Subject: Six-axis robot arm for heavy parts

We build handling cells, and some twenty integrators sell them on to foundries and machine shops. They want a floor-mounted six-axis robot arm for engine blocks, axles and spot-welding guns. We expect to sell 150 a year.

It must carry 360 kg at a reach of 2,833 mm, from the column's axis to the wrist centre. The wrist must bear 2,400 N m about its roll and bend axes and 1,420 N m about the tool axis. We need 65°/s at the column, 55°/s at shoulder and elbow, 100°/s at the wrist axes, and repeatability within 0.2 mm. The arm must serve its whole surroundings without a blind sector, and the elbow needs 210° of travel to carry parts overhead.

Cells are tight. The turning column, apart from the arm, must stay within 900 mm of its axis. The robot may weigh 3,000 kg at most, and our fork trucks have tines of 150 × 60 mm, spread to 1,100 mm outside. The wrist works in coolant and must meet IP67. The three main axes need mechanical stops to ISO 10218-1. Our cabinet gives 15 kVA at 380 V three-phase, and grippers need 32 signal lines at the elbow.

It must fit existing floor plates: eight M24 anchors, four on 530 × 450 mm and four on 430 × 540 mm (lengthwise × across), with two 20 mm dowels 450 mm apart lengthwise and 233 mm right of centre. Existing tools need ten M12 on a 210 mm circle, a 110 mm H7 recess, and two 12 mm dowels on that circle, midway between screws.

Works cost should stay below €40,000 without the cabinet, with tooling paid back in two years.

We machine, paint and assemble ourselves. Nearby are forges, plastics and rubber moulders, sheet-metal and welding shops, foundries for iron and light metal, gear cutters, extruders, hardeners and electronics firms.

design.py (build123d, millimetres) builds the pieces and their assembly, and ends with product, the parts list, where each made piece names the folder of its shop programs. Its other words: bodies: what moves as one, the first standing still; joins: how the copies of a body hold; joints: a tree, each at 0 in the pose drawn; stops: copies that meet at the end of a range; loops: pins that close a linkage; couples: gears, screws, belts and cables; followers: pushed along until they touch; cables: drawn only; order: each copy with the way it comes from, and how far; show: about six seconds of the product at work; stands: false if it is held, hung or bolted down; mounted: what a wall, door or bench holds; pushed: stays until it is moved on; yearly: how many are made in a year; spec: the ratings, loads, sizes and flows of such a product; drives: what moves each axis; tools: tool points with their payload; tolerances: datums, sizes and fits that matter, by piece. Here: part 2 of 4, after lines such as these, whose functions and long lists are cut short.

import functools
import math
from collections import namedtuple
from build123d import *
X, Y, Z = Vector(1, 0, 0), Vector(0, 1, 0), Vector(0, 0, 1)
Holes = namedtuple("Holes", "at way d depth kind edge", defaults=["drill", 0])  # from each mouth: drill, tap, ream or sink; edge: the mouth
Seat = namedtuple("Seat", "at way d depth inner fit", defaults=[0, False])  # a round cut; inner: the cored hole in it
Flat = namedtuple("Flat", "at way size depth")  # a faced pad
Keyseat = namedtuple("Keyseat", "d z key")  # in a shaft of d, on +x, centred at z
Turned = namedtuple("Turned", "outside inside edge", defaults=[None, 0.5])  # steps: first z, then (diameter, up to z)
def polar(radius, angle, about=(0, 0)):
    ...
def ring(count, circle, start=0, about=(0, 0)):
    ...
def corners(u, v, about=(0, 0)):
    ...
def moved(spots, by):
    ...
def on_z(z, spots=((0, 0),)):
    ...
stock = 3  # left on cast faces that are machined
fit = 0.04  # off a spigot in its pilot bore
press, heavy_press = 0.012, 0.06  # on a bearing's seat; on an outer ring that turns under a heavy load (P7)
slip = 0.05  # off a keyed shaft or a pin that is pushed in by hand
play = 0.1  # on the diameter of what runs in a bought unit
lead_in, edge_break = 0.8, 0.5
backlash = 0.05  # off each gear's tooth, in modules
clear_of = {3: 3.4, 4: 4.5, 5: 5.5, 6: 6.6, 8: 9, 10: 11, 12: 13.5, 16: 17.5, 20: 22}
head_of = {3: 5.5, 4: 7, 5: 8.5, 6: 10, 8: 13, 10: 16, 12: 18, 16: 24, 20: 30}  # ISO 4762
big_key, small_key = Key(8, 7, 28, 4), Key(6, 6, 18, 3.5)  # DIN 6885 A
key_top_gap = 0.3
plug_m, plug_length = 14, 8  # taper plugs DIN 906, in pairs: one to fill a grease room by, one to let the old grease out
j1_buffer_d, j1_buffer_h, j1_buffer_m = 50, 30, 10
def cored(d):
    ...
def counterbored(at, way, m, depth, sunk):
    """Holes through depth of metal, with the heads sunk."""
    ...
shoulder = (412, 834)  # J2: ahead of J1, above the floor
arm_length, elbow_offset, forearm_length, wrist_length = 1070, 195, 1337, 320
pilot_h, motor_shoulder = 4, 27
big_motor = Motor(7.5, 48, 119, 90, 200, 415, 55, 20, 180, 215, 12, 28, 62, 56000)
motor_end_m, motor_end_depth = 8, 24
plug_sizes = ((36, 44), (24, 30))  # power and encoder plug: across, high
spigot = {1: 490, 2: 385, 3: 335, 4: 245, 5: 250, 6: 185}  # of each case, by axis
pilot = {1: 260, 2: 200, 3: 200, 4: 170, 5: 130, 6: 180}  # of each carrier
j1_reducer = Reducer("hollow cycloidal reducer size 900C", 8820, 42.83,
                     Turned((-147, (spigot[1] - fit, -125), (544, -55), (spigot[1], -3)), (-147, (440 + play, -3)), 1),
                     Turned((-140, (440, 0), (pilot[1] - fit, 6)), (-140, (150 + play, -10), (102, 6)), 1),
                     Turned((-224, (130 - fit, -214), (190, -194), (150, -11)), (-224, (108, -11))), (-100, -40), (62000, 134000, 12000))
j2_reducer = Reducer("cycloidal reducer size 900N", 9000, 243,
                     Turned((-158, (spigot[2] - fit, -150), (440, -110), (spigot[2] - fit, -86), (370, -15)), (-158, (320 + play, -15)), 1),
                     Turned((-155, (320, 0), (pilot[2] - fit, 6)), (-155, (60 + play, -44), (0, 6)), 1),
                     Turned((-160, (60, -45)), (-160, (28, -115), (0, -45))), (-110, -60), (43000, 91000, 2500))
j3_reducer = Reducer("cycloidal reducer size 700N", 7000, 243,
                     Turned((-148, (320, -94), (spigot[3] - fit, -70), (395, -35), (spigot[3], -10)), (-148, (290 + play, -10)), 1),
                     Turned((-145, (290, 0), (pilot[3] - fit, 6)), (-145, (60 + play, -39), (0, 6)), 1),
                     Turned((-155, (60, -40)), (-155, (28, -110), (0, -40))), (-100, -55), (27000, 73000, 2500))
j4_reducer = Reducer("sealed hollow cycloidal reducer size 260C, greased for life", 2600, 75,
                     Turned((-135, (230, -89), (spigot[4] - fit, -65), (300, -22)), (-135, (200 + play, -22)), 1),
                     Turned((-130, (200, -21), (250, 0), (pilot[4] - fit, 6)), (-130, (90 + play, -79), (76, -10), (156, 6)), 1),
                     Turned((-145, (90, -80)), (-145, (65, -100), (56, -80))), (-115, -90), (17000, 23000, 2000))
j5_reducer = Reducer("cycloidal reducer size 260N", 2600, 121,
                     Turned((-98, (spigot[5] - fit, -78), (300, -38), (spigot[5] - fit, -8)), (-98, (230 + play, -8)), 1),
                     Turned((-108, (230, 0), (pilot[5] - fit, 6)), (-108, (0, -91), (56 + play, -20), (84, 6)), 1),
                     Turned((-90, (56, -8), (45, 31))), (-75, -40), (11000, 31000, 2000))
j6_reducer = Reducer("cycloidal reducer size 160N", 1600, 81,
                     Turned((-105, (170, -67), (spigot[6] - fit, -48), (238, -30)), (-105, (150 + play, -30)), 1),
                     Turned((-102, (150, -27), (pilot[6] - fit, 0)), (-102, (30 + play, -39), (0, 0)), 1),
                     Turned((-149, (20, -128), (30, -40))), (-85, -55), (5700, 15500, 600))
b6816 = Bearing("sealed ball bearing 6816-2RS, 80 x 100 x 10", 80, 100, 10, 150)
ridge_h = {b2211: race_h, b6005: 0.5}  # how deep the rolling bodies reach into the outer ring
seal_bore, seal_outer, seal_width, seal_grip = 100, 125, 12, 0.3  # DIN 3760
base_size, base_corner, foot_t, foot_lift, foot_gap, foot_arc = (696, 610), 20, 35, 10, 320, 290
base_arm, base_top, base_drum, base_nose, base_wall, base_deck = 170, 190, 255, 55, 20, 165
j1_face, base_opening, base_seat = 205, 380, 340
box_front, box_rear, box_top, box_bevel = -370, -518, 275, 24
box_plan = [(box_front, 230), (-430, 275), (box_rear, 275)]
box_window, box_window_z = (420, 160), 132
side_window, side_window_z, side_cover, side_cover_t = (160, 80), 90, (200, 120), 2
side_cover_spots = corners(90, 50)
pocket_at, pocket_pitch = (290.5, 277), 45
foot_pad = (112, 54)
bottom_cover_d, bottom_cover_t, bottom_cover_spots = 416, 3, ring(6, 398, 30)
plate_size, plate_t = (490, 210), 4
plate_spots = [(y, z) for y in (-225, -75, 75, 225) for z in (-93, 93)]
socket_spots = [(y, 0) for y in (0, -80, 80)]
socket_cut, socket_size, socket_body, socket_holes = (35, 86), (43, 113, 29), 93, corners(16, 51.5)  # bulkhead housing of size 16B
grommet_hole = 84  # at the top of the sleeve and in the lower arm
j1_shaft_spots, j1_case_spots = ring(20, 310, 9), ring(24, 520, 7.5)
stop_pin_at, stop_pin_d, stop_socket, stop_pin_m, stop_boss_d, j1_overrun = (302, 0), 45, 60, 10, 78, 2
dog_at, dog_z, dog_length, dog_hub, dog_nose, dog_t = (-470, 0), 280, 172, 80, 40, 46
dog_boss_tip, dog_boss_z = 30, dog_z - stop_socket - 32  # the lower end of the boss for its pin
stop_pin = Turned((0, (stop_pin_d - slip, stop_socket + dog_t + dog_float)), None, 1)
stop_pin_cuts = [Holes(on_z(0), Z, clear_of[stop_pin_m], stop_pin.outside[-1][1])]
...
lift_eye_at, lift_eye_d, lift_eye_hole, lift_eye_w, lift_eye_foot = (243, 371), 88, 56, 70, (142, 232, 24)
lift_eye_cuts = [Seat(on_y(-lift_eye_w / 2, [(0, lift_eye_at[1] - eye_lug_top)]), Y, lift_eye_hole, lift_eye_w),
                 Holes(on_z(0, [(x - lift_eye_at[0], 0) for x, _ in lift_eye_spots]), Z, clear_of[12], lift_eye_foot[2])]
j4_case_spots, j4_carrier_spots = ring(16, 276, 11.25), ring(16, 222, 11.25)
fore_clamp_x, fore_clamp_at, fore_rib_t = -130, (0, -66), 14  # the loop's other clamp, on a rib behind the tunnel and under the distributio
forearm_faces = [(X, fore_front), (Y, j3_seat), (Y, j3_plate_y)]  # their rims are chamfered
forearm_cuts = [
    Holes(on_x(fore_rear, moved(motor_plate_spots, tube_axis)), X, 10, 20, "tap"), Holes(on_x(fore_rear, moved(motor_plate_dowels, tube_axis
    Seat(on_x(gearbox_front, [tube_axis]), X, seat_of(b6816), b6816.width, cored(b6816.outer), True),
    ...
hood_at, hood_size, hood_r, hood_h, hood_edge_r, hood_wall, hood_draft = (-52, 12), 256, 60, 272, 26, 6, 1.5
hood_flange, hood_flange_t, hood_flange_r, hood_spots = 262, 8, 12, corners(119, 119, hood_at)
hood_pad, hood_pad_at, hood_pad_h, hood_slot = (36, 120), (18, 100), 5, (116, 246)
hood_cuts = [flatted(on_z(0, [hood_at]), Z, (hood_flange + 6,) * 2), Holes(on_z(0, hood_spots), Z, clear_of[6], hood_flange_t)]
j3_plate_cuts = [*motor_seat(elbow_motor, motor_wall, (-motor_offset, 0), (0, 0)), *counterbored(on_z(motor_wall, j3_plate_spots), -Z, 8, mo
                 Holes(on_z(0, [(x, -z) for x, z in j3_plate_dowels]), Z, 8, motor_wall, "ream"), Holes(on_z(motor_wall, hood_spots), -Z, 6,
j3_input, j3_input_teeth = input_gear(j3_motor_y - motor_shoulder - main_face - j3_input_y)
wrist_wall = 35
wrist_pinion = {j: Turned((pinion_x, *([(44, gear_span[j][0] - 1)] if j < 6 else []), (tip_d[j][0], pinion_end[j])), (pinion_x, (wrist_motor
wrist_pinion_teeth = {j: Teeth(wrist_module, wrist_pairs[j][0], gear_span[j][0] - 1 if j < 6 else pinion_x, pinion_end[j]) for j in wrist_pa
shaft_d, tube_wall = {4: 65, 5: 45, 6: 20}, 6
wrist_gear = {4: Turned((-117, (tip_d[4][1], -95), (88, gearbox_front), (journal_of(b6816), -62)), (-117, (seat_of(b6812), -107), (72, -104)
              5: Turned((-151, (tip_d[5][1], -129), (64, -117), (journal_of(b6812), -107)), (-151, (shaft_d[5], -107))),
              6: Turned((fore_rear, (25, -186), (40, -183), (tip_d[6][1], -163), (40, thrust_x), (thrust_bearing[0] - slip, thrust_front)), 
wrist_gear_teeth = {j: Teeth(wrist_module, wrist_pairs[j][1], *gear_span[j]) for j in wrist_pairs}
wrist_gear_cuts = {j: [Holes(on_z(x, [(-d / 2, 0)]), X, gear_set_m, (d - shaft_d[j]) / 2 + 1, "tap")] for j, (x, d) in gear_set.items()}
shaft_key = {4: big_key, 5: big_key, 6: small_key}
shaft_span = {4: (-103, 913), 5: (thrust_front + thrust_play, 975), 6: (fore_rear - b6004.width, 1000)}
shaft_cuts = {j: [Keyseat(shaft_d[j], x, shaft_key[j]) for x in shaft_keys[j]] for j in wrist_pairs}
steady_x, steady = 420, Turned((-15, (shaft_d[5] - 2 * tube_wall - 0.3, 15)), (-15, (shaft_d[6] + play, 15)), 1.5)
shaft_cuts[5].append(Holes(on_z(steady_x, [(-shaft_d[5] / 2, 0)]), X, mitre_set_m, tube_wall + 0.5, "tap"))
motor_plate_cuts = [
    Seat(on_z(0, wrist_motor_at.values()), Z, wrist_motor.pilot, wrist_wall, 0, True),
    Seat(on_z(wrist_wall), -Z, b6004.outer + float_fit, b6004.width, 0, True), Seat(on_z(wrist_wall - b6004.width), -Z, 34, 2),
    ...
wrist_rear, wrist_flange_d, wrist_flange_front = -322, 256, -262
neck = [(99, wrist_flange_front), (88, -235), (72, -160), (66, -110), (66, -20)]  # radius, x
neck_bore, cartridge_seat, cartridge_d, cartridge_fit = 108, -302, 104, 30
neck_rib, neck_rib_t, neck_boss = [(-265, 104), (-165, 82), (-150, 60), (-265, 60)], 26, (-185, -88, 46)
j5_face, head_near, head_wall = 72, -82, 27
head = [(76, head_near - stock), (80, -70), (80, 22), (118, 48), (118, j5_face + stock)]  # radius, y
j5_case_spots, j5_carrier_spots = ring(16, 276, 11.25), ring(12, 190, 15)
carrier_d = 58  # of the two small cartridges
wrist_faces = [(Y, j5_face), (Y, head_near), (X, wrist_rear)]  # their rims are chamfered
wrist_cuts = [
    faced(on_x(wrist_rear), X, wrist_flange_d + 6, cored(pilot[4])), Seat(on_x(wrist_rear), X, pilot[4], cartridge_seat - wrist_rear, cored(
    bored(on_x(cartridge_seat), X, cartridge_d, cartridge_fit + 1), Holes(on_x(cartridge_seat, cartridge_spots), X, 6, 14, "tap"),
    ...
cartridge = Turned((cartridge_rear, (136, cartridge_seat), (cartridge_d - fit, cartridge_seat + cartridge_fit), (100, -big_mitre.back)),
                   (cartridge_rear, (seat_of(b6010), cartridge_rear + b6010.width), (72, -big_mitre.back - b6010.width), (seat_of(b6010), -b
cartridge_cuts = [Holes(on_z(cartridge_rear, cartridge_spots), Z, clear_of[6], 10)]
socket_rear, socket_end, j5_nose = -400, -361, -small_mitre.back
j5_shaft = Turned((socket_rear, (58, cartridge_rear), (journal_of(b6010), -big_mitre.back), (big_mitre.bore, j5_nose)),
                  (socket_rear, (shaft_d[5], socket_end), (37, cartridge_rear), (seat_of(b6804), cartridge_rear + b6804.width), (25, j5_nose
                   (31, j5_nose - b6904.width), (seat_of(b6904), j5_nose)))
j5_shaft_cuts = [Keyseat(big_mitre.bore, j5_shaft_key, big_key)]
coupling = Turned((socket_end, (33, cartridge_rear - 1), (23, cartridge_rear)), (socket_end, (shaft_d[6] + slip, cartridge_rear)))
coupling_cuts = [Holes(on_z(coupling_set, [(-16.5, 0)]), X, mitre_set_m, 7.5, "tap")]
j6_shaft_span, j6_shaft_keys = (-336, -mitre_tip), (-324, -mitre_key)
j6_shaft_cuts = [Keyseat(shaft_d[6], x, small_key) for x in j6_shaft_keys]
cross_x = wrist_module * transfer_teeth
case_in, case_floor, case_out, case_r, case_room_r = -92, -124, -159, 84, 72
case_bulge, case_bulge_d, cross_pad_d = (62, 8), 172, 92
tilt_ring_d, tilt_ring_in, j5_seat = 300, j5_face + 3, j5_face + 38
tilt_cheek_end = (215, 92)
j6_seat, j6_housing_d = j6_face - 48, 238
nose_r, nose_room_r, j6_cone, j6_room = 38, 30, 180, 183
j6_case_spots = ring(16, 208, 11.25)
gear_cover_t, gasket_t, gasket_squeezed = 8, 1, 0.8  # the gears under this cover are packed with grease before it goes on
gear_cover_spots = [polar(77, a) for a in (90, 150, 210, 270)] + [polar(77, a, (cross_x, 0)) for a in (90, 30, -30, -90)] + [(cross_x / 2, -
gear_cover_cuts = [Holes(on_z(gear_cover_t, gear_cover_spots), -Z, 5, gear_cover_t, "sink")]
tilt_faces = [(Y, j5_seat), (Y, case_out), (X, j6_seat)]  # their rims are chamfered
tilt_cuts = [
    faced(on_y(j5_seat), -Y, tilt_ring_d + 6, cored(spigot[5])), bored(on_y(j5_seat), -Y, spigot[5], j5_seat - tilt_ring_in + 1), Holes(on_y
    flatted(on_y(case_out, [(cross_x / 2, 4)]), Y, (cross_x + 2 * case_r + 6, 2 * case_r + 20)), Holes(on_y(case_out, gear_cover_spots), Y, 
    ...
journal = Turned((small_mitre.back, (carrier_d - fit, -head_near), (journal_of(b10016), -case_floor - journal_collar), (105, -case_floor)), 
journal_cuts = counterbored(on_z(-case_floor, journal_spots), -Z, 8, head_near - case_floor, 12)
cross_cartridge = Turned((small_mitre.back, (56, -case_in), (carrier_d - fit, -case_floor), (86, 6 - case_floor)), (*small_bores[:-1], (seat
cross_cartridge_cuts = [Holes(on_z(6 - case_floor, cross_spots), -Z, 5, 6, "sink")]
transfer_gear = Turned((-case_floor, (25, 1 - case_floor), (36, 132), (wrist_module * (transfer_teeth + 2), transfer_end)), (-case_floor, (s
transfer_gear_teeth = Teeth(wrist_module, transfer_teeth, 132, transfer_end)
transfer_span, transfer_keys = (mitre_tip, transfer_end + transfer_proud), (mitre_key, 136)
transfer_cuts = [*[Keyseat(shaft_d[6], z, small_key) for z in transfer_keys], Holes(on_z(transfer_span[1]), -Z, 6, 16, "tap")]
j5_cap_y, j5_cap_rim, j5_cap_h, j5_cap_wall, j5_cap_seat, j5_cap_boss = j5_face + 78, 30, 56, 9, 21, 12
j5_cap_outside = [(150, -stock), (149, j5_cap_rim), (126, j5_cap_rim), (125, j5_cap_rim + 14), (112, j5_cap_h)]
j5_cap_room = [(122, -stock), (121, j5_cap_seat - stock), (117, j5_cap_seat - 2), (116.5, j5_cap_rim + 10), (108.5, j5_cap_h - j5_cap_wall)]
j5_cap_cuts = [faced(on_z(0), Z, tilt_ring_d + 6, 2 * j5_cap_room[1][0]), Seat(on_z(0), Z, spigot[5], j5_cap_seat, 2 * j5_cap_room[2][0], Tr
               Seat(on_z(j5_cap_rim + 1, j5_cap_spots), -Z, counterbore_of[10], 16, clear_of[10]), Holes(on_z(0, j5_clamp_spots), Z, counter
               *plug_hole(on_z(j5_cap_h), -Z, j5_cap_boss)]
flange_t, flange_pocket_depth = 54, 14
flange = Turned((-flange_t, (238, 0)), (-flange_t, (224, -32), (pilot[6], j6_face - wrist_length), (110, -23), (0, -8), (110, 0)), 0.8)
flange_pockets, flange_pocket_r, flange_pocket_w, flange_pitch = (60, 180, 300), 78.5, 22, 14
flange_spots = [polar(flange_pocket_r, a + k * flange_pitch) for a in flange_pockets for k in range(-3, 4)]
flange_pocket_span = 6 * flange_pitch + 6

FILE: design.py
flange_cuts = [Holes(on_z(0, ring(10, 210, 90 + 31)), -Z, 12, 33.5, "tap", edge_break), Holes(on_z(0, ring(2, 210, 90 + 31 + 18)), -Z, 12, 20, "ream", edge_break),
               Holes(on_z(-flange_pocket_depth, flange_spots), -Z, clear_of[8], 14)]


# ================================================================ features
def plane(at, way):
    """The plane through a point that faces along way."""
    way = Vector(way)
    return Plane(origin=at, x_dir=Y if abs(way.X) > 0.99 else (X - way * way.X).normalized(), z_dir=way)


def section_at(way, level):
    """The sketch plane across an axis: (y, z) across X, (x, z) across Y, (x, y) across Z."""
    return Plane.YZ.offset(level) if way.X else Plane.XZ.offset(-level) if way.Y else Plane.XY.offset(level)


def prism(outline, way, start, end, radius=0, mode=Mode.ADD):
    """Extrudes a polygon, or a sketch, along an axis."""
    with BuildSketch(section_at(way, start)) as sketch:
        if isinstance(outline, list):
            with BuildLine():
                Polyline(*outline, close=True)
            make_face()
        else:
            add(outline)
        if radius:
            fillet(sketch.vertices(), radius)
    extrude(sketch.sketch, amount=end - start, dir=way, mode=mode)


def drum(centre, d, way, start, end, mode=Mode.ADD):
    with BuildSketch(section_at(way, start)) as sketch:
        with Locations(*(centre if isinstance(centre, list) else [centre])):
            Circle(d / 2)
    extrude(sketch.sketch, amount=end - start, dir=way, mode=mode)


def rectangle(size, about=(0, 0)):
    return corners(size[0] / 2, size[1] / 2, about)


def oval(size, about=(0, 0)):
    with BuildSketch(mode=Mode.PRIVATE) as sketch:
        with Locations(about):
            SlotOverall(max(size), min(size), rotation=90 * (size[1] > size[0]))
    return sketch.sketch


def spun(outline, way=Z, at=(0, 0, 0), mode=Mode.ADD):
    """Revolves (radius, distance) points about an axis; an outline that doesn't touch the axis leaves a bore."""
    frame = plane(at, way)
    with BuildSketch(Plane(origin=at, x_dir=frame.x_dir, z_dir=-frame.y_dir)) as sketch:
        with BuildLine():
            Polyline(*outline, close=True)
        make_face()
    revolve(sketch.sketch, Axis(at, way), mode=mode)


def to_axis(outline):
    return [(0, outline[0][1]), *outline, (0, outline[-1][1])]


def stair(steps):
    """The (radius, z) corners of a row of diameters."""
    z, points = steps[0], []
    for d, end in steps[1:]:
        points += [(d / 2, z), (d / 2, end)]
        z = end
    return points


def contour(shape):
    """The half section of a turned piece, with its outside corners chamfered."""
    outside = stair(shape.outside)
    inside = stair(shape.inside) if shape.inside else [(0, outside[0][1]), (0, outside[-1][1])]
    points, out = outside + inside[::-1], []
    for before, corner, after in zip(points[-1:] + points, points, points[1:] + points[:1]):
        a, b = Vector(before) - Vector(corner), Vector(after) - Vector(corner)
        if corner[0] > 0 and b.cross(a).Z > 0 and min(a.length, b.length) > 2.2 * shape.edge:
            out += [tuple(Vector(corner) + v.normalized() * shape.edge)[:2] for v in (a, b)]
        else:
            out.append(corner)
    return out


def cutters(cut):
    """The solids that one machined feature takes away."""
    if isinstance(cut, Keyseat):
        with BuildPart(mode=Mode.PRIVATE) as slot:
            prism(oval((cut.key.width, cut.key.length), (0, cut.z)), X, cut.d / 2 - cut.key.sunk, cut.d / 2 + 1)
        return slot.solids()
    if isinstance(cut, Flat):
        return [Solid.make_box(*cut.size, cut.depth).moved(plane(p, cut.way).location * Pos(-cut.size[0] / 2, -cut.size[1] / 2)) for p in cut.at]
    r = cut.d / 2
    if isinstance(cut, Seat) and cut.fit:
        side = [(r + lead_in, 0), (r, lead_in), (r, cut.depth)]
    elif isinstance(cut, Holes) and cut.edge:
        side = [(r + cut.edge, 0), (r, cut.edge), (r, cut.depth)]
    elif isinstance(cut, Holes) and cut.kind == "sink":  # ISO 10642
        side = [(1.12 * cut.d, 0), (clear_of[cut.d] / 2, 1.12 * cut.d - clear_of[cut.d] / 2), (clear_of[cut.d] / 2, cut.depth)]
    else:
        side = [(r, 0), (r, cut.depth)]
    with BuildPart(mode=Mode.PRIVATE) as tool:
        spun(to_axis(side))
    return [tool.solid().moved(plane(p, cut.way).location) for p in cut.at]


def machine(cuts):
    """Faces, seats and keyseats first, then the holes."""
    for cut in sorted(cuts, key=lambda c: isinstance(c, Holes)):
        add(cutters(cut), mode=Mode.SUBTRACT)


def outer_rim(part, way, level):
    """The outline of the face that lies at this level across an axis."""
    return part.faces().filter_by(Axis((0, 0, 0), way)).filter_by(lambda face: abs(face.center().dot(way) - level) < 0.01).sort_by(SortBy.AREA)[-1].outer_wire()


def break_edges(builder, *faces):
    """Chamfers the outlines of faces, each given by its axis and level."""
    chamfer([edge for face in faces for edge in outer_rim(builder.part, *face).edges()], edge_break)


def half_tooth(module, count, radius):
    """Half the angle, in degrees, that an involute tooth of 20 degrees covers at this radius."""
    base = module * count / 2 * math.cos(math.radians(20))
    involute = lambda angle: math.tan(angle) - angle
    return math.degrees((math.pi / 2 - backlash) / count + involute(math.radians(20)) - involute(math.acos(min(base / radius, 1))))


def tooth_gap(module, count, point):
    """The wire round the gap after the tooth on +x; point(radius, angle from that tooth's middle) places it."""
    pitch = module * count / 2
    root, tip = pitch - 1.25 * module, pitch + 1.1 * module
    foot = max(root, pitch * math.cos(math.radians(20)))
    radii = [foot + (tip - foot) * t for t in (0, 0.06, 0.18, 0.4, 0.7, 1)]
    flanks = [[point(r, side * 360 / count + (1 - 2 * side) * half_tooth(module, count, r)) for r in radii] for side in (0, 1)]
    roots = [point(root, side * 360 / count + (1 - 2 * side) * half_tooth(module, count, foot)) for side in (0, 1)]
    edges = [Edge.make_spline(flanks[0]), Edge.make_line(flanks[0][-1], flanks[1][-1]), Edge.make_spline(flanks[1][::-1])]
    floor = [flanks[1][0], *(roots[::-1] if foot > root else []), flanks[0][0]]
    return Wire(edges + [Edge.make_line(a, b) for a, b in zip(floor, floor[1:])])


def hob(teeth):
    gap = Solid.extrude(Face(tooth_gap(teeth.module, teeth.count, lambda r, a: Vector(*polar(r, a), teeth.z0))), (0, 0, teeth.z1 - teeth.z0))
    with PolarLocations(0, teeth.count):
        add(gap, mode=Mode.SUBTRACT)


def keyway_top(d, key):
    return d / 2 + key.height - key.sunk + key_top_gap


def broach(d, key, start, end):
    """The keyway in a bore, on +x."""
    prism([(0, -key.width / 2), (keyway_top(d, key), -key.width / 2), (keyway_top(d, key), key.width / 2), (0, key.width / 2)], Z, start, end, mode=Mode.SUBTRACT)


def shaft_key_on(d, key, z):
    """The key that a bought shaft comes with."""
    prism(oval((key.width, key.length), (0, z)), X, d / 2 - key.sunk, d / 2 + key.height - key.sunk)


def ends(shape):
    return shape.outside[0], shape.outside[-1][1]


def turned(shape, cuts=(), teeth=None, key=None):
    """A turned piece with its teeth, the keyway of its narrowest bore, and its holes."""
    with BuildPart() as piece:
        spun(contour(shape))
        if teeth:
            hob(teeth)
        if key:
            broach(min(d for d, _ in shape.inside[1:]), key, *ends(shape))
        machine(cuts)
    return piece.part


def machined(casting, cuts, faces=()):
    with BuildPart() as piece:
        add(casting)
        machine(cuts)
        if faces:
            break_edges(piece, *faces)
    return piece.part


def sawn(d, bore, span, cuts):
    with BuildPart() as piece:
        drum((0, 0), d, Z, *span)
        if bore:
            drum((0, 0), bore, Z, *span, Mode.SUBTRACT)
        machine(cuts)
    return piece.part


# ================================================================ base
def base_plan(inset):
    """The cross between the feet."""
    with BuildSketch(mode=Mode.PRIVATE) as plan:
        Rectangle(2 * (base_arm - inset), base_size[1] - 2 * inset)
        with Locations(((base_size[0] / 2 - inset + box_front - 2 * inset) / 2, 0)):
            Rectangle(base_size[0] / 2 - box_front + inset, 2 * (base_arm - inset))
        Circle(base_drum - inset)
    return plan.sketch


@functools.cache
def base_casting():
    nose, half = base_size[0] / 2, box_plan[2][1]
    with BuildPart() as box:
        prism(box_plan + [(x, -y) for x, y in box_plan[::-1]], Z, foot_lift, box_top)
        chamfer([e for e in box.edges().group_by(Axis.Z)[-1] if e.center().X > box_rear + 1], box_bevel)
    with BuildPart() as base:
        prism(base_plan(0), Z, foot_lift, base_top)
        prism([(nose, base_top - base_nose), (nose, base_top), (nose - base_nose, base_top)], Y, -base_arm, base_arm, mode=Mode.SUBTRACT)
        prism(rectangle(base_size), Z, foot_lift, foot_t, base_corner)
        with BuildSketch(Plane.XY.offset(-stock)):
            RectangleRounded(*base_size, base_corner)
            Rectangle(foot_gap, 2 * base_size[1], mode=Mode.SUBTRACT)
            Rectangle(2 * base_size[0], foot_gap, mode=Mode.SUBTRACT)
            Circle(foot_arc, mode=Mode.SUBTRACT)
        extrude(amount=foot_lift + stock)
        for spot in corners(*pocket_at):
            prism(rectangle(foot_pad, spot), Z, foot_t, foot_t + stock, 20)
        spun(to_axis([(base_drum - 1, base_top), (base_drum - 10, j1_face + stock)]))
        add(box.part)
        # the abutments of the J1 buffers
        for side in (1, -1):
            plan = [by_the_dog(side, *spot) for spot in rectangle(abutment_size, (abutment_reach, j1_buffer_h + abutment_size[1] / 2))]
            prism(plan, Z, base_top - 2, j1_buffer_z + j1_buffer_d / 2, 6)
        # the room for the harness, open below, behind and at both sides
        with BuildPart(mode=Mode.PRIVATE) as room:
            prism(base_plan(base_wall), Z, foot_lift + base_wall, base_deck + stock)
            prism([(nose, base_top - base_nose - 26), (nose, base_top), (nose - base_nose - 26, base_top)], Y, -base_arm, base_arm, mode=Mode.SUBTRACT)
            drum((0, 0), cored(base_seat), Z, base_deck - stock, base_top, Mode.SUBTRACT)
            inner = [(box_front - base_wall, box_plan[0][1] - 12), (box_plan[1][0] - 8, half - 24), (box_rear + base_wall, half - 24)]
            prism(inner + [(x, -y) for x, y in inner[::-1]], Z, foot_lift + base_wall, box_top - box_bevel - 4)
        add(room.part, mode=Mode.SUBTRACT)
        # the boss for the dog's pin, which hangs into the room
        socket_floor = dog_z - stop_socket
        spun(to_axis([(dog_boss_tip / 2, dog_boss_z), (stop_boss_d / 2, socket_floor), (stop_boss_d / 2, dog_z + stock)]), Z, (*dog_at, 0))
        drum(dog_at, cored(stop_pin_d), Z, socket_floor - stock, dog_z + 10, Mode.SUBTRACT)
        drum((0, 0), base_opening, Z, 0, foot_lift + base_wall + 1, Mode.SUBTRACT)
        drum((0, 0), cored(pilot[1]), Z, base_deck - 10, j1_face + 10, Mode.SUBTRACT)
        prism(rectangle(box_window, (0, box_window_z)), X, box_rear - 1, box_rear + base_wall + 1, 20, Mode.SUBTRACT)
        prism(rectangle(side_window, (0, side_window_z)), Y, -base_size[1], base_size[1], 12, Mode.SUBTRACT)
    return base.part


def make_base():
    return machined(base_casting(), base_cuts)


@functools.cache
def pocket_casting():
    y, z = pocket_eye
    with BuildPart() as pocket:
        with BuildSketch(Plane.YZ) as frame:
            Polygon(*pocket_outline, align=None)
            fillet(frame.vertices(), 7)
            with BuildSketch(mode=Mode.PRIVATE) as window:
                Polygon(*pocket_window, align=None)
                fillet(window.vertices(), 8)
            add(window.sketch, mode=Mode.SUBTRACT)
        extrude(amount=pocket_width / 2, both=True, taper=pocket_draft)
        with BuildSketch(Plane.YZ):
            with Locations((0, (pocket_foot[2] - stock) / 2)):
                Rectangle(2 * pocket_foot[1], pocket_foot[2] + stock)
        extrude(amount=pocket_foot[0] / 2, both=True, taper=pocket_draft)
        with BuildSketch(Plane.YZ):
            with BuildLine():
                rim = CenterArc(pocket_eye, pocket_eye_d / 2, 0, 180)
                Polyline(rim @ 1, (y - pocket_eye_d / 2, pocket_outline[4][1] - 6), (y + pocket_eye_d / 2, pocket_outline[4][1] - 6), rim @ 0)
            make_face()
            with Locations(pocket_eye):
                Circle(pocket_eye_hole / 2, mode=Mode.SUBTRACT)
        extrude(amount=pocket_eye_t / 2, both=True, taper=pocket_draft)
    return pocket.part


def make_fork_pocket():
    return machined(pocket_casting(), pocket_cuts)


def make_bottom_cover():
    with BuildPart() as cover:
        drum((0, 0), bottom_cover_d, Z, 0, bottom_cover_t)
        drum(bottom_cover_spots, clear_of[6], Z, 0, bottom_cover_t, Mode.SUBTRACT)
    return cover.part


standoff_cuts = [Holes(on_z(side_cover_t, board_spots), -Z, 4.2, side_cover_t)]


def make_access_cover(cuts=()):
    with BuildPart() as cover:
        prism(rectangle(side_cover), Z, 0, side_cover_t, 6)
        drum(side_cover_spots, clear_of[6], Z, 0, side_cover_t, Mode.SUBTRACT)
        machine(cuts)
    return cover.part


def make_battery_cover():
    return make_access_cover(standoff_cuts)


socket_screw_spots = [spot for at in socket_spots for spot in moved(socket_holes, at)]
connector_plate_cuts = [Holes(on_z(plate_t, socket_screw_spots), -Z, 4, plate_t, "tap")]


def make_connector_plate():
    with BuildPart() as plate:
        prism(rectangle(plate_size), Z, 0, plate_t, 10)
        break_edges(plate, (Z, 0), (Z, plate_t))
        drum(plate_spots, clear_of[6], Z, 0, plate_t, Mode.SUBTRACT)
        for spot in socket_spots:
            prism(rectangle(socket_cut, spot), Z, 0, plate_t, 3, Mode.SUBTRACT)
        machine(connector_plate_cuts)
    return plate.part


def make_battery_board():
    with BuildPart() as board:
        prism(rectangle(board_size), Z, 0, board_t)
        drum(board_spots + [(x + s * holder_pitch / 2, y) for x, y in cell_spots for s in (1, -1)], 3.2, Z, 0, board_t, Mode.SUBTRACT)
    return board.part


def make_cable_sleeve():
    return turned(sleeve, sleeve_cuts)


def dog_outline():
    """About its pin, with the nose on +x."""
    with BuildSketch(mode=Mode.PRIVATE) as outline:
        with BuildLine():
            hub = CenterArc((0, 0), dog_hub / 2, 90 - dog_taper, 180 + 2 * dog_taper)
            nose = CenterArc((dog_length, 0), dog_nose / 2, dog_taper - 90, 180 - 2 * dog_taper)
            Line(hub @ 1, nose @ 0)
            Line(nose @ 1, hub @ 0)
        make_face()
    return outline.sketch


def make_stop_dog():
    with BuildPart() as dog:
        prism(dog_outline(), Z, 0, dog_t)
        machine(dog_cuts)
    return dog.part


def make_stop_pin():
    return turned(stop_pin, stop_pin_cuts)


# ================================================================ turret
def cheek_outline():
    """The near cheek from the side, running on past the trough's front and bottom."""
    with BuildSketch(mode=Mode.PRIVATE) as outline:
        with BuildLine():
            crown = CenterArc(shoulder, cheek_front_r, 20, 105)
            tail = CenterArc(pivot, cheek_rear_r, 90, 180)
            Spline(crown @ 1, *cheek_top, tail @ 0, tangents=(crown % 1, tail % 0))
            Spline(tail @ 1, *cheek_belly, tangents=(tail % 1, (1, -1)))
            front = crown @ 0 - (crown % 0) * 120
            Polyline(cheek_belly[-1], (front.X, cheek_belly[-1][1]), front, crown @ 0)
        make_face()
    return outline.sketch


def scoop():
    """The long hollow in the cheek, which fades out toward the tail."""
    face = Plane(origin=(scoop_rim[4][0], cheek_out, 0), x_dir=X, z_dir=-Y).rotated((0, 0, scoop_fade)).shift_origin((scoop_rim[4][0], cheek_out, 0))
    with BuildPart(mode=Mode.PRIVATE) as hollow:
        for outline, level in ((scoop_rim, 2), (scoop_floor, -scoop_depth)):
            with BuildSketch(face.offset(level)):
                with BuildLine():
                    curve = Spline(*moved(outline, (-scoop_rim[4][0], 0)))
                    Line(curve @ 1, curve @ 0)
                make_face()
        loft(ruled=True)
    return hollow.part


turret_top, turret_rear = shoulder[1] + 2 * cheek_front_r, pivot[0] - 2 * cheek_rear_r


def hull(wall, floor, near, far, radius):
    """The trough, or the room in it: rounded below its near side and below its raked bow."""
    bow = lambda z: (bow_x - wall - (z - floor_z) * math.tan(math.radians(bow_rake)), z)
    with BuildSketch(mode=Mode.PRIVATE) as side:
        Polygon((turret_rear, floor), bow(floor), bow(turret_top), (turret_rear, turret_top), align=None)
        fillet(side.vertices().sort_by(Axis.X)[-1], radius)
    with BuildSketch(mode=Mode.PRIVATE) as front:
        Polygon((near, floor), (far, floor), (far, turret_top), (near, turret_top), align=None)
        fillet(front.vertices().sort_by_distance((near, floor, 0))[0], radius)
    with BuildPart(mode=Mode.PRIVATE) as trough:
        prism(side.sketch, Y, near, far)
        prism(front.sketch, X, turret_rear, bow_x, mode=Mode.INTERSECT)
    return trough.part


@functools.cache
def turret_casting():
    with BuildPart() as turret:
        # the trough: a rounded hull, cut to the cheek's outline and hollowed
        add(hull(0, floor_z, cheek_out, trough_far, bilge_r))
        fillet([e for e in turret.edges() if e.center().Y < cheek_in and e.center().X > shoulder[0]], bow_edge_r)
        prism(cheek_outline(), Y, cheek_out - 1, trough_far + 1, mode=Mode.INTERSECT)
        add(hull(bow_wall, deck_z, cheek_in, trough_far + 10, trough_inner_r), mode=Mode.SUBTRACT)
        with BuildSketch(section_at(X, shoulder[0])):
            with BuildLine():
                lip = FilletPolyline((cheek_in, turret_top), *bow_lip, (trough_far + 10, bow_lip[-1][1]), radius=bow_lip_r)
                Polyline(lip @ 1, (trough_far + 10, turret_top), lip @ 0)
            make_face()
        extrude(amount=bow_x, dir=X, mode=Mode.SUBTRACT)
        fillet([e for e in turret.edges() if e.bounding_box().max.Y < cheek_out + 1 and e.center().Z > floor_z + bilge_r and e.center().X < shoulder[0] + cheek_front_r / 2
                and e.geom_type != GeomType.LINE], cheek_edge_r)
        add(scoop(), mode=Mode.SUBTRACT)
        prism(cheek_pocket, Y, cheek_in - cheek_pocket_depth, cheek_in + 1, 20, Mode.SUBTRACT)
        # the fluted ring over the J1 reducer, and the motor's pad
        with BuildSketch(Plane.XY.offset(turret_foot - stock)) as fluted:
            Circle(ring_d / 2)
            with PolarLocations(flute_circle / 2, flute_count):
                Circle(flute_d / 2, mode=Mode.SUBTRACT)
            fillet([v for v in fluted.vertices() if math.hypot(v.X, v.Y) > ring_d / 2 - 1], flute_edge_r)
        extrude(amount=floor_z + 2 - turret_foot + stock)
        drum(stop_pin_at, stop_boss_d, Z, turret_foot - stock, floor_z + 2)  # for the pin of the J1 stop
        drum((0, 0), deck_d, Z, floor_z - 3, deck_z)
        # the far cheek, with the boss of the balancer's second pivot
        with BuildPart(mode=Mode.PRIVATE) as cheek:
            prism(cheek_outline(), Y, -far_cheek_t / 2, far_cheek_t / 2)
            prism([(turret_rear, deck_z), (far_cheek_end, deck_z), (far_cheek_end, turret_top), (turret_rear, turret_top)], Y, -far_cheek_t, far_cheek_t, mode=Mode.INTERSECT)
            prism(far_cheek_window, Y, -far_cheek_t, far_cheek_t, 40, Mode.SUBTRACT)
            drum(pivot, 2 * cheek_rear_r - 8, Y, -post_boss, post_boss)
        add(cheek.part)
        prism(rectangle((big_motor.square + 6,) * 2, j1_motor_at), Z, chamber_top, j1_motor_z + stock, 16)
        # the J2 housing on its pedestal, with both stops
        prism(pedestal, Y, housing_near + 4, trough_far - 4)
        drum(shoulder, housing_d, Y, housing_near, housing_far)
        prism(front_lug, Y, housing_near + 2, lug_far)
        prism(rear_lug, Y, housing_near + 2, lug_far)
        with BuildPart(mode=Mode.PRIVATE) as pocket:
            prism(pedestal_pocket, Y, housing_near + pedestal_wall, trough_far + 1, 15)
            drum(shoulder, housing_d, Y, housing_near, housing_far, Mode.SUBTRACT)
        add(pocket.part, mode=Mode.SUBTRACT)
        prism(oval(drain_size, drain_at), Z, floor_z - 1, pedestal_pocket[0][1] + 1, mode=Mode.SUBTRACT)  # lets water out of the pocket
        # cored rooms and bores
        drum((0, 0), cored(spigot[1]), Z, turret_foot - 10, chamber_top, Mode.SUBTRACT)
        drum(stop_pin_at, cored(stop_pin_d), Z, turret_foot - 10, turret_foot + stop_socket + stock, Mode.SUBTRACT)
        drum((0, 0), seal_bore + 8, Z, chamber_top - 1, deck_z + 1, Mode.SUBTRACT)
        drum(j1_motor_at, cored(big_motor.pilot), Z, chamber_top - 1, j1_motor_z + 10, Mode.SUBTRACT)
        drum(shoulder, cored(spigot[2]), Y, housing_near - 1, housing_far, Mode.SUBTRACT)
        drum(shoulder, j2_well, Y, j2_seat + stock, housing_far + 1, Mode.SUBTRACT)
        drum(shoulder, cored(shoulder_bore), Y, cheek_out - 1, cheek_in + 1, Mode.SUBTRACT)
        drum(pivot, cored(pivot_bore), Y, cheek_out - 1, post_boss + 1, Mode.SUBTRACT)
    return turret.part


def make_turret():
    return machined(turret_casting(), turret_cuts, turret_faces)


def make_centre_gear():
    return turned(centre_gear, centre_gear_cuts, centre_gear_teeth)


def make_main_pinion():
    return turned(main_pinion, (), main_pinion_teeth, big_key)


def make_j2_input_gear():
    return turned(j2_input, input_cuts, j2_input_teeth)


def make_j3_input_gear():
    return turned(j3_input, input_cuts, j3_input_teeth)

@functools.cache
def j2_cover_casting():
    with BuildPart() as cover:
        spun(to_axis(j2_cover_outside))
        with BuildSketch(Plane.XY.offset(j2_cover_rim + 20)):
            with Locations((-motor_offset, 0)):
                RectangleRounded(big_motor.square + 8, big_motor.square + 8, 40)
        extrude(amount=j2_cover_h + stock - j2_cover_rim - 20, taper=2)
        spun(to_axis(j2_cover_room), mode=Mode.SUBTRACT)
    return cover.part


def make_j2_motor_cover():
    return machined(j2_cover_casting(), j2_cover_cuts, j2_cover_faces)


def make_shoulder_pin():
    return turned(shoulder_pin, shoulder_pin_cuts)


def make_pivot_pin():
    return turned(pivot_pin, pivot_pin_cuts)


# ================================================================ balancer
def make_pivot_block():
    with BuildPart() as block:
        Box(block_t, 2 * frame_half, block_h)
        break_edges(block, *block_ends)
        machine(pivot_block_cuts)
    return block.part


def make_front_block():
    with BuildPart() as block:
        Box(front_block_t, 2 * frame_half, block_h, align=(Align.MIN, Align.CENTER, Align.CENTER))
        break_edges(block, *block_ends)
        machine(front_block_cuts)
    return block.part


def tie_outline():
    side = [(tie_rear, frame_half), *zip(tie_cut, (frame_half, tie_waist, tie_waist, frame_half)), (front_block_x + front_block_t, frame_half)]
    return side + [(x, -y) for x, y in side[::-1]]


def make_tie_plate():
    with BuildPart() as plate:
        prism(tie_outline(), Z, 0, tie_t, 10)
        break_edges(plate, (Z, 0), (Z, tie_t))
        machine(tie_cuts)
    return plate.part


def make_yoke():
    with BuildPart() as yoke:
        prism(oval(yoke_size), Z, 0, yoke_t)
        machine(yoke_cuts)
    return yoke.part


def make_pull_rod():
    with BuildPart() as rod:
        add(sawn(rod_d, 0, (0, rod_length), rod_cuts))
        for side in (1, -1):
            prism(rectangle((rod_d, rod_flat_w), (0, rod_flat_z)), X, side * rod_flats / 2, side * rod_d, mode=Mode.SUBTRACT)
    return rod.part


def eye_outline():
    with BuildSketch(mode=Mode.PRIVATE) as outline:
        with BuildLine():
            rim = CenterArc((0, 0), eye_d / 2, -102, 204)
            Polyline(rim @ 1, (-eye_neck, eye_neck_w / 2), (-eye_neck, -eye_neck_w / 2), rim @ 0)
        make_face()
    return outline.sketch


def make_rod_eye():
    with BuildPart() as eye:
        prism(eye_outline(), Z, -eye_w / 2, eye_w / 2)
        machine(eye_cuts)
    return eye.part


def make_rod_pin():
    return turned(rod_pin, rod_pin_cuts)


def make_guard():
    """An extruded oval tube with four screw ports."""
    with BuildPart() as guard:
        with BuildSketch():
            SlotOverall(*guard_size)
            SlotOverall(*(v - 2 * guard_wall for v in guard_size), mode=Mode.SUBTRACT)
            with Locations(*guard_spots):
                Circle(guard_port[0] / 2)
                Circle(guard_port[1] / 2, mode=Mode.SUBTRACT)
        extrude(amount=guard_length)
    return guard.part


def make_guard_lid():
    with BuildPart() as lid:
        prism(oval(guard_lid), Z, 0, guard_lid_t)
        break_edges(lid, (Z, 0), (Z, guard_lid_t))
        drum(guard_spots, clear_of[guard_m], Z, 0, guard_lid_t, Mode.SUBTRACT)
    return lid.part


# ================================================================ lower arm
def arm_section(row, wall=0):
    z, rear, front, near, far, rear_r, front_r = row
    points = [(rear + wall, near + wall), (front - wall, near + wall), (front - wall, far - wall), (rear + wall, far - wall)]
    with BuildSketch(Plane.XY.offset(z), mode=Mode.PRIVATE) as section:
        Polygon(*points, align=None)
        for point, r in zip(points, (rear_r, front_r, arm_far_r, arm_far_r)):
            fillet(section.vertices().sort_by_distance(point)[0], max(r - wall, 8))
    return section.sketch.face()


def recess_outline(inset=0):
    """The egg-shaped recess in the hub, about J3."""
    big, small, reach = recess_d / 2 - inset, recess_lobe_d / 2 - inset, math.hypot(*recess_lobe)
    toward, spread = math.degrees(math.atan2(recess_lobe[1], recess_lobe[0])), math.degrees(math.acos((big - small) / reach))
    with BuildSketch(mode=Mode.PRIVATE) as outline:
        with BuildLine():
            round_end = CenterArc((0, 0), big, toward + spread, 360 - 2 * spread)
            lobe = CenterArc(recess_lobe, small, toward - spread, 2 * spread)
            Line(round_end @ 1, lobe @ 0)
            Line(lobe @ 1, round_end @ 0)
        make_face()
    return outline.sketch


@functools.cache
def arm_casting():
    near, far = arm_rows[0][3:5]
    with BuildPart() as arm:
        loft([arm_section(row) for row in arm_rows])
        crown = split(arm_section(arm_rows[-1]), Plane.YZ, mode=Mode.PRIVATE)
        revolve(crown.faces(), Axis((0, 0, arm_length), -Y), 180)
        # hollow from the open fork up to the hub
        with BuildPart(mode=Mode.PRIVATE) as room:
            loft([arm_section(row, arm_wall) for row in [(arm_rows[0][0] - 10, *arm_rows[0][1:]), *arm_rows[1:-1]]])
            drum(elbow, hub_d, Y, 2 * near, 0, Mode.SUBTRACT)
        add(room.part, mode=Mode.SUBTRACT)
        drum(arm_port, grommet_hole, Y, hub_in - 30, 0, Mode.SUBTRACT)
        # the fork: a disc for the reducer, a boss for the bearing, two bosses for the rod's pin
        drum((0, 0), disc_d, Y, j2_face - disc_t, j2_face + stock)
        drum((0, 0), ear_boss_d, Y, ear_out - stock, ear_out + ear_boss_t)
        prism(crank_rib, Y, near + 15, far - 15)
        prism(fork_notch, Y, *fork_gap, mode=Mode.SUBTRACT)
        drum(crank_at, crank_boss_d, Y, rod_pin_y - stock, balancer_y - eye_w / 2 - 2)
        drum(crank_at, crank_boss_d, Y, balancer_y + eye_w / 2 + 2, j2_face - 20)
        drum((0, 0), cored(pilot[2]), Y, j2_face - disc_t - 1, 0, Mode.SUBTRACT)
        drum((0, 0), ear_bore, Y, near - 30, near + 60, Mode.SUBTRACT)
        drum(crank_at, cored(eye_bush[0]), Y, near - 30, rod_pin_y + rod_pin_depth, Mode.SUBTRACT)
        drum(crank_at, eye_bush[0] + 4, Y, rod_pin_y + rod_pin_depth - 2, rod_pin_y + rod_pin_depth + 30, Mode.SUBTRACT)
        prism(j2_lug, Y, *j2_lug_y)
        # the hub: stepped for the elbow's ring and the reducer, recessed for the cover
        prism(j3_block, Y, *j3_block_y)
        drum(elbow, hub_d + 6, Y, hub_in, 0, Mode.SUBTRACT)
        for side, drop in hub_steps:
            prism(rectangle((hub_d / 2, 2 * drop), (side * hub_d / 2, arm_length)), Y, hub_in, 0, mode=Mode.SUBTRACT)
        for d, floor in hub_room:
            drum(elbow, d, Y, floor, 0, Mode.SUBTRACT)
        prism(Pos(*elbow) * recess_outline(), Y, 2 * near, hub_floor, mode=Mode.SUBTRACT)
        drum(elbow, hub_well, Y, hub_floor - 1, hub_web - stock, Mode.SUBTRACT)
        drum(elbow, hub_groove, Y, hub_floor + hub_lip, hub_web - stock, Mode.SUBTRACT)
        drum(elbow, cored(pilot[3]), Y, hub_floor, 0, Mode.SUBTRACT)
        for x, z, y in arm_pads:
            prism(oval(arm_pad_size, (x, z)), Y, y, y + 22)
        prism(Pos(arm_clamp_at) * Rot(0, 0, arm_clamp_angle + 90) * oval(loop_pad), Y, arm_clamp_y - 14, arm_clamp_y)  # for the loop's clamp
    return arm.part


def make_lower_arm():
    return machined(arm_casting(), arm_cuts, arm_faces)


def make_elbow_cover():
    with BuildPart() as cover:
        prism(recess_outline(3), Z, 0, elbow_cover_t)
        machine(elbow_cover_cuts)
    return cover.part


def clamp_outline():
    with BuildSketch(mode=Mode.PRIVATE) as outline:
        Rectangle(*clamp_bar[:2])
        with Locations((clamp_saddle_x, 0)):
            Rectangle(*clamp_saddle[:2])
        fillet(outline.vertices(), clamp_r)
    return outline.sketch


def make_cable_clamp():
    with BuildPart() as clamp:
        prism(clamp_outline(), Z, 0, clamp_bar[2])
        prism(rectangle(clamp_saddle[:2], (clamp_saddle_x, 0)), Z, clamp_bar[2], clamp_saddle[2], clamp_r)
        prism(rectangle((clamp_bar[0], clamp_groove[0])), Z, clamp_saddle[2] - clamp_groove[1], clamp_saddle[2], mode=Mode.SUBTRACT)
        machine(clamp_cuts)
    return clamp.part


# ================================================================ forearm
def gearbox_outline(inset=0):
    """Round above and square below, about the tube's axis."""
    r, half, bottom = fore_r - inset, gearbox_half - inset, gearbox_bottom + inset
    with BuildSketch(mode=Mode.PRIVATE) as outline:
        with BuildLine():
            top = ThreePointArc((half, math.sqrt(r * r - half * half)), (0, r), (-half, math.sqrt(r * r - half * half)))
            FilletPolyline(top @ 1, (-half, bottom), (half, bottom), top @ 0, radius=gearbox_corner)
        make_face()
    return outline.sketch


def tube_body(wall, start, end):
    """The waisted tube, or the room in it."""
    radii = [r - wall for r in (fore_r, waist_r, waist_r, fore_r)]
    with BuildPart(mode=Mode.PRIVATE) as tube:
        with BuildSketch(Plane.XZ.shift_origin((0, 0, elbow_offset))):
            with BuildLine():
                points = list(zip(waist, radii))
                Polyline(points[0], (start, radii[0]), (start, 0), (end, 0), (end, radii[3]), points[3])
                Spline(*points[:2], tangents=((1, 0), (1, 0)))
                Line(*points[1:3])
                Spline(*points[2:], tangents=((1, 0), (1, 0.05)))
            make_face()
        revolve(axis=Axis((0, 0, elbow_offset), X))
    return tube.part


@functools.cache
def forearm_casting():
    wall_front = gearbox_front + gearbox_wall
    with BuildPart() as forearm:
        add(tube_body(0, wall_front, fore_front + stock))
        prism(Pos(*tube_axis) * gearbox_outline(), X, fore_rear - stock, wall_front)
        # the ring for the J3 reducer with its two stop lugs, and the tunnel to the J3 motor
        spun(to_axis([(j3_ring_d / 2 - 8, j3_seat - stock), (j3_ring_d / 2 - 8, j3_seat + 2), (j3_ring_d / 2, j3_seat + 6), (j3_ring_d / 2, j3_ring_back - 40), (j3_ring_d / 2 - 24, j3_ring_back)]), Y)
        spun(to_axis([(tunnel_d / 2 + 45, j3_ring_back - 1), (tunnel_d / 2, j3_ring_back + 70), (tunnel_d / 2, j3_plate_y - 20)]), Y, (tunnel_at[0], 0, 0))
        prism(rectangle(j3_pad_size, j3_pad_at), Y, j3_plate_y - 28, j3_plate_y + stock, j3_pad_corner)
        for lug in j3_lugs:
            prism(lug, Y, j3_lug_out, j3_ring_back + 20)
        drum(lock_at, lock_d, Y, lock_y, j3_ring_back)
        prism(oval((loop_pad[0], fore_rib_t), fore_clamp_at), X, fore_clamp_x, tunnel_at[0])  # for the loop's clamp
        (x0, x1), (y0, y1) = eye_lug
        prism([(y0, eye_lug_top), (y0, eye_lug_top - 30), (-fore_r + 12, elbow_offset + 40), (y1, elbow_offset + 40), (y1, eye_lug_top)], X, x0, x1)
        for x, z in fore_pads:
            prism(oval(fore_pad_size, (x, 0)), Z, z - 32, z)
        # cored rooms: the tube, the wrist drives' gearbox, the J3 reducer and its gears
        with BuildPart(mode=Mode.PRIVATE) as room:
            add(tube_body(fore_wall, wall_front, fore_front - 45))
            drum((0, 0), j3_ring_d - 40, Y, j3_seat, j3_ring_back + 1, Mode.SUBTRACT)
            drum(tunnel_at, tunnel_d - 6, Y, j3_seat, j3_plate_y, Mode.SUBTRACT)
            for x, z in fore_pads:
                prism(oval(fore_pad_size, (x, 0)), Z, z - 26, z, mode=Mode.SUBTRACT)
        add(room.part, mode=Mode.SUBTRACT)
        drum(tube_axis, cored(spigot[4]), X, fore_front - 50, fore_front + 10, Mode.SUBTRACT)
        prism(Pos(*tube_axis) * gearbox_outline(gearbox_rim), X, fore_rear - 10, gearbox_front, mode=Mode.SUBTRACT)
        drum(tube_axis, cored(b6816.outer), X, gearbox_front - 1, wall_front + 1, Mode.SUBTRACT)
        drum((0, 0), cored(spigot[3]), Y, j3_seat - 10, j3_room_back, Mode.SUBTRACT)
        drum(tunnel_at, tunnel_bore, Y, j3_room_back - 1, j3_plate_y + 10, Mode.SUBTRACT)
    return forearm.part


def make_forearm():
    with BuildPart() as forearm:
        add(forearm_casting())
        with BuildSketch(mode=Mode.PRIVATE) as rim:
            add(Pos(*tube_axis) * gearbox_outline(5))
            offset(amount=10)
        prism(rim.sketch, X, fore_rear - 2 * stock, fore_rear, mode=Mode.SUBTRACT)
        machine(forearm_cuts)
        break_edges(forearm, *forearm_faces)
    return forearm.part


def make_j3_motor_plate():
    with BuildPart() as plate:
        prism(rectangle((hood_flange,) * 2, hood_at), Z, 0, motor_wall, hood_flange_r)
        machine(j3_plate_cuts)
    return plate.part


def hood_body(wall):
    with BuildPart(mode=Mode.PRIVATE) as body:
        with BuildSketch(Plane.XY.offset(-stock)):
            with Locations(hood_at):
                RectangleRounded(hood_size - 2 * wall, hood_size - 2 * wall, hood_r - wall)
        extrude(amount=hood_h + stock - wall, taper=hood_draft)
        fillet(body.edges().group_by(Axis.Z)[-1], hood_edge_r - wall)
    return body.part


@functools.cache
def hood_casting():
    front = hood_at[0] + hood_size / 2 - hood_pad_at[1] * math.tan(math.radians(hood_draft))
    with BuildPart() as hood:
        add(hood_body(0))
        prism(rectangle((hood_flange,) * 2, hood_at), Z, -stock, hood_flange_t, hood_flange_r)
        prism(oval(hood_pad, hood_pad_at), X, hood_at[0], front + hood_pad_h)
        add(hood_body(hood_wall), mode=Mode.SUBTRACT)
        # open behind, for the motor's plugs and for air
        prism(rectangle((hood_slot[0], 2 * hood_slot[1])), X, hood_at[0] - hood_size, hood_at[0], 20, Mode.SUBTRACT)
    return hood.part


def make_j3_motor_hood():
    return machined(hood_casting(), hood_cuts)


def make_wrist_motor_plate():
    with BuildPart() as plate:
        prism(gearbox_outline(), Z, 0, wrist_wall)
        machine(motor_plate_cuts)
    return plate.part


def lift_eye_outline():
    rear, front, t = lift_eye_foot
    centre = (0, lift_eye_at[1] - eye_lug_top)
    with BuildSketch(mode=Mode.PRIVATE) as outline:
        with BuildLine():
            rim = CenterArc(centre, lift_eye_d / 2, -45, 225)
            toe = FilletPolyline(rim @ 1, (-lift_eye_d / 2, t), (rear - lift_eye_at[0], t), (rear - lift_eye_at[0], 0), radius=8.5)
            Polyline(toe @ 1, (front - lift_eye_at[0], 0), rim @ 0)
        make_face()
    return outline.sketch


def make_lifting_eye():
    with BuildPart() as eye:
        prism(lift_eye_outline(), Y, -lift_eye_w / 2, lift_eye_w / 2)
        machine(lift_eye_cuts)
    return eye.part


def make_wrist_pinion(axis):
    return turned(wrist_pinion[axis], (), wrist_pinion_teeth[axis], big_key)


def make_wrist_gear(axis):
    return turned(wrist_gear[axis], wrist_gear_cuts[axis], wrist_gear_teeth[axis], shaft_key[axis])


def make_drive_shaft(axis):
    if axis == 6:
        return sawn(shaft_d[axis] + press, 0, shaft_span[axis], shaft_cuts[axis])
    return sawn(shaft_d[axis] - slip, shaft_d[axis] - 2 * tube_wall, shaft_span[axis], shaft_cuts[axis])


def make_steady_bush():
    return turned(steady)


# ================================================================ wrist
@functools.cache
def wrist_casting():
    with BuildPart() as wrist:
        spun(to_axis([(wrist_flange_d / 2, wrist_rear - stock), (wrist_flange_d / 2, wrist_flange_front - 5), (wrist_flange_d / 2 - 5, wrist_flange_front), *neck]), X)
        spun(to_axis(head), Y)
        for s in (1, -1):
            prism([(x, s * z) for x, z in neck_rib], Y, -neck_rib_t / 2, neck_rib_t / 2, 4)
        drum((neck_boss[0], 0), neck_boss[2], Y, neck_boss[1], 0)
        # cored for the cartridge and the mitre gears
        steps = (wrist_rear - 10, (cored(pilot[4]), cartridge_seat - stock), (cored(cartridge_d), cartridge_seat + cartridge_fit), (neck_bore, neck[-1][1]))
        spun(to_axis(stair(steps)), X, mode=Mode.SUBTRACT)
        drum((0, 0), cored(pilot[5]), Y, head_near + head_wall, j5_face + 10, Mode.SUBTRACT)
        drum((0, 0), cored(carrier_d), Y, head_near - 10, 0, Mode.SUBTRACT)
    return wrist.part


def make_wrist_body():
    return machined(wrist_casting(), wrist_cuts, wrist_faces)


def case_outline():
    """The oval of the transfer gears' case, with its swelling on top."""
    with BuildSketch(mode=Mode.PRIVATE) as outline:
        add(oval((cross_x + 2 * case_r, 2 * case_r), (cross_x / 2, 0)))
        with Locations(case_bulge):
            Circle(case_bulge_d / 2)
    return outline.sketch


def case_room():
    return oval((cross_x + 2 * case_room_r, 2 * case_room_r), (cross_x / 2, 0))


@functools.cache
def tilt_casting():
    x, z = tilt_cheek_end
    with BuildPart() as housing:
        spun(to_axis([(nose_r - 4, cross_x + 4), (j6_housing_d / 2, j6_cone), (j6_housing_d / 2, j6_seat + stock)]), X)
        with BuildSketch(Plane.XY.shift_origin((cross_x, 0, 0))):
            with BuildLine():
                tip = CenterArc((0, 0), nose_r, 0, 90)
                Polyline(tip @ 1, (0, case_in - 5), (nose_r, case_in - 5), tip @ 0)
            make_face()
        revolve(axis=Axis((cross_x, 0, 0), Y))
        with BuildSketch(section_at(Y, tilt_ring_in)) as cheek:
            with BuildLine():
                rim = CenterArc((0, 0), tilt_ring_d / 2, 72, 216)
                Polyline(rim @ 1, (x, -z), (x, z), rim @ 0)
            make_face()
        extrude(amount=j5_seat - 4 - tilt_ring_in, dir=Y)
        drum((0, 0), tilt_ring_d - 2, Y, j5_seat - 5, j5_seat + stock)
        prism(case_outline(), Y, case_out - stock, case_in)
        # cored for the reducers and gears
        drum((0, 0), cored(spigot[5]), Y, tilt_ring_in - 1, j5_seat + 10, Mode.SUBTRACT)
        with BuildPart(mode=Mode.PRIVATE) as room:
            prism(case_room(), Y, case_out - 10, case_floor)
            drum((cross_x, 0), cross_pad_d, Y, case_floor - stock, case_floor + 1, Mode.SUBTRACT)
        add(room.part, mode=Mode.SUBTRACT)
        drum((0, 0), cored(seal_outer), Y, case_floor - 1, case_in + 1, Mode.SUBTRACT)
        drum((cross_x, 0), cored(carrier_d), Y, case_floor - 10, case_in + 1, Mode.SUBTRACT)
        drum((cross_x, 0), 2 * nose_room_r, Y, case_in, 0, Mode.SUBTRACT)
        spun(to_axis([(nose_room_r - 2, cross_x), (nose_room_r + 2, cross_x + 18), (cored(spigot[6]) / 2, j6_room), (cored(spigot[6]) / 2, j6_seat + 10)]), X, mode=Mode.SUBTRACT)
    return housing.part


def make_tilting_housing():
    return machined(tilt_casting(), tilt_cuts, tilt_faces)


def make_gear_cover():
    with BuildPart() as cover:
        prism(case_outline(), Z, 0, gear_cover_t)
        machine(gear_cover_cuts)
    return cover.part


def make_gear_cover_gasket():
    with BuildPart() as gasket:
        prism(case_outline(), Z, 0, gasket_t)
        prism(case_room(), Z, 0, gasket_t, mode=Mode.SUBTRACT)
        drum(gear_cover_spots, clear_of[5], Z, 0, gasket_t, Mode.SUBTRACT)
    return gasket.part


@functools.cache
def j5_cap_casting():
    with BuildPart() as cap:
        spun(to_axis(j5_cap_outside))
        spun(to_axis(j5_cap_room), mode=Mode.SUBTRACT)
        spun(to_axis([(plug_m, j5_cap_h - j5_cap_boss), (plug_m + 6, j5_cap_h - j5_cap_wall)]))  # the plug's boss
    return cap.part


def make_j5_cap():
    return machined(j5_cap_casting(), j5_cap_cuts)


def make_neck_cartridge():
    return turned(cartridge, cartridge_cuts)


def make_j5_wrist_shaft():
    with BuildPart() as shaft:
        add(turned(j5_shaft, j5_shaft_cuts))
        broach(shaft_d[5], big_key, socket_rear, socket_end)
    return shaft.part


def make_j6_wrist_shaft():
    return sawn(shaft_d[6] + press, 0, j6_shaft_span, j6_shaft_cuts)


def make_coupling():
    return turned(coupling, coupling_cuts, None, small_key)


def make_j5_journal():
    return turned(journal, journal_cuts)


def make_cross_cartridge():
    return turned(cross_cartridge, cross_cartridge_cuts)


def make_transfer_shaft():
    return sawn(shaft_d[6] + press, 0, transfer_span, transfer_cuts)


def make_transfer_gear():
    return turned(transfer_gear, (), transfer_gear_teeth, small_key)


def flange_pocket_outline():
    with BuildSketch(mode=Mode.PRIVATE) as outline:
        for angle in flange_pockets:
            with BuildLine(mode=Mode.PRIVATE):
                path = CenterArc((0, 0), flange_pocket_r, angle - flange_pocket_span / 2, flange_pocket_span)
            SlotArc(path, flange_pocket_w)
    return outline.sketch


def make_tool_flange():
    with BuildPart() as piece:
        spun(contour(flange))
        extrude(flange_pocket_outline(), amount=-flange_pocket_depth, mode=Mode.SUBTRACT)
        chamfer(piece.edges(Select.LAST).group_by(Axis.Z)[-1], edge_break)
        machine(flange_cuts)
    return piece.part


# ================================================================ bought parts
@functools.cache
def make_screw(kind, m, length):
    with BuildPart() as screw:
        shank = [(m / 2 - 0.1 * m, -length), (m / 2, -length + 0.1 * m)]
        if kind == "ISO4762":
            top, side = m, [(m / 2, 0), (head_of[m] / 2, 0), (head_of[m] / 2, 0.9 * m), (head_of[m] / 2 - 0.1 * m, m)]
        elif kind == "ISO7380":
            top, side = 0.55 * m, [(m / 2, 0), (0.875 * m, 0), (0.875 * m, 0.1 * m), (0.7 * m, 0.37 * m), (0.42 * m, 0.55 * m)]
        elif kind == "ISO10642":
            top, side = 0, [(m / 2, -0.62 * m), (1.12 * m, 0)]
        else:
            top, side = 0, [(m / 2, 0)]
        spun(to_axis(shank + side))
        with BuildSketch(Plane.XY.offset(top)):
            RegularPolygon({"ISO4762": 0.4, "ISO4026": 0.25}.get(kind, 0.32) * m, 6, major_radius=False)
        extrude(amount=-0.4 * m, mode=Mode.SUBTRACT)
    return screw.part


def tube(bore, outer, length):
    with BuildPart() as piece:
        drum((0, 0), outer, Z, 0, length)
        if bore:
            drum((0, 0), bore, Z, 0, length, Mode.SUBTRACT)
    return piece.part


@functools.cache
def make_bearing(size):
    """Inner and outer ring."""
    middle, w = size.bore + 0.32 * (size.outer - size.bore), size.width
    ridge = lambda gap: [(middle + gap, w / 4 - gap / 2), (middle + 2 * ridge_h[size] + gap, 3 * w / 4 + gap / 2)] if size in ridge_h else []
    return (turned(Turned((0, *ridge(0), (middle, w)), (0, (size.bore, w)), 0.3)),
            turned(Turned((0, (size.outer, w)), (0, *ridge(play), (middle + play, w)), 0.3)))

def make_lip_seal():
    with BuildPart() as seal:
        r, big = seal_bore / 2, (seal_outer + seal_grip) / 2
        spun([(big, 0), (big, seal_width), (big - 2, seal_width), (big - 2, 2), (r + 4, 2), (r + 3, seal_width - 2), (r - 0.2, seal_width - 3), (r + 1.5, 0)])
    return seal.part


@functools.cache
def make_key(key):
    with BuildPart() as piece:
        prism(oval((key.width, key.length)), X, -key.sunk, key.height - key.sunk)
    return piece.part


def motor_end(motor):
    return [Holes(on_z(motor.reach), -Z, motor_end_m, motor_end_depth, "tap")]


def motor_plugs(motor):
    """The mouths of the power and the encoder plug, on the motor's -y side."""
    return [Vector(s * motor.square / 6, -motor.square / 2 - high, -motor.body + 35) for s, (_, high) in zip((-1, 1), plug_sizes)]


@functools.cache
def make_motor(motor):
    """Stator and rotor: z = 0 on the flange, the shaft toward +z."""
    side, core = motor.square, 0.52 * motor.square
    with BuildPart() as stator:
        prism(rectangle((side, side)), Z, -motor.flange, 0, 0.1 * side)
        with BuildSketch(Plane.XY.offset(-motor.body)) as body:
            RectangleRounded(side - 2, side - 2, 0.14 * side)
            with Locations(*motor_spots(motor)):
                Circle(head_of[motor.m] / 2 + 5, mode=Mode.SUBTRACT)
            with Locations(*ring(4, motor.circle + 0.16 * side, 45)):
                Circle(0.14 * side, mode=Mode.SUBTRACT)
        extrude(amount=motor.body - motor.flange)
        if motor.cap:
            spun(to_axis([(0.3 * side, -motor.body - motor.cap), (0.36 * side, -motor.body - motor.cap + 10), (0.38 * side, -motor.body)]))
        drum((0, 0), motor.pilot - fit, Z, 0, pilot_h)
        for mouth, (d, _) in zip(motor_plugs(motor), plug_sizes):
            drum((mouth.X, mouth.Z), d, Y, mouth.Y, -side / 2 + 8)
        spun(to_axis([(core / 2 + play, -motor.body + 60 - play), (core / 2 + play, -30 + play), (motor.shaft / 2 + 3 + play / 2, -30 + play), (motor.shaft / 2 + 3 + play / 2, pilot_h)]), mode=Mode.SUBTRACT)
        drum(motor_spots(motor), clear_of[motor.m], Z, -motor.flange, 0, Mode.SUBTRACT)
    with BuildPart() as rotor:
        spun(contour(Turned((-motor.body + 60, (core, -30), (motor.shaft + 6, motor_shoulder), (motor.shaft, motor.reach)))))
        shaft_key_on(motor.shaft, big_key, (motor_shoulder + motor.reach) / 2)
        machine(motor_end(motor))
    return stator.part, rotor.part


# The holes in each reducer's case, carrier and input
reducer_cuts = {
    j1_reducer: ([Holes(on_z(-55, j1_case_spots), -Z, clear_of[12], 70)],
                 [Holes(on_z(0, j1_shaft_spots), -Z, 16, 30, "tap"), Holes(on_z(6, sleeve_spots), -Z, 6, 13, "tap")], [Holes(on_z(-214, centre_gear_spots), Z, 8, 16, "tap")]),
    j2_reducer: ([Holes(on_z(-150, j2_case_spots), Z, clear_of[12], 40)], counterbored(on_z(-155, j2_carrier_spots), Z, 16, 155, 40), []),
    j3_reducer: ([Holes(on_z(-70, j3_case_spots), Z, clear_of[12], 35)], [Holes(on_z(0, j3_carrier_spots), -Z, 16, 30, "tap")], []),
    j4_reducer: (counterbored(on_z(-22, j4_case_spots), -Z, 10, 43, 11), [Holes(on_z(0, j4_carrier_spots), -Z, 12, 21, "tap")], []),
    j5_reducer: ([Holes(on_z(-78, j5_case_spots), Z, clear_of[10], 40)], counterbored(on_z(-108, j5_carrier_spots), Z, 12, 108, 15), []),
    j6_reducer: ([Holes(on_z(-48, j6_case_spots), Z, clear_of[8], 18)], [Holes(on_z(0, flange_spots), -Z, 8, 20, "tap")], []),
}
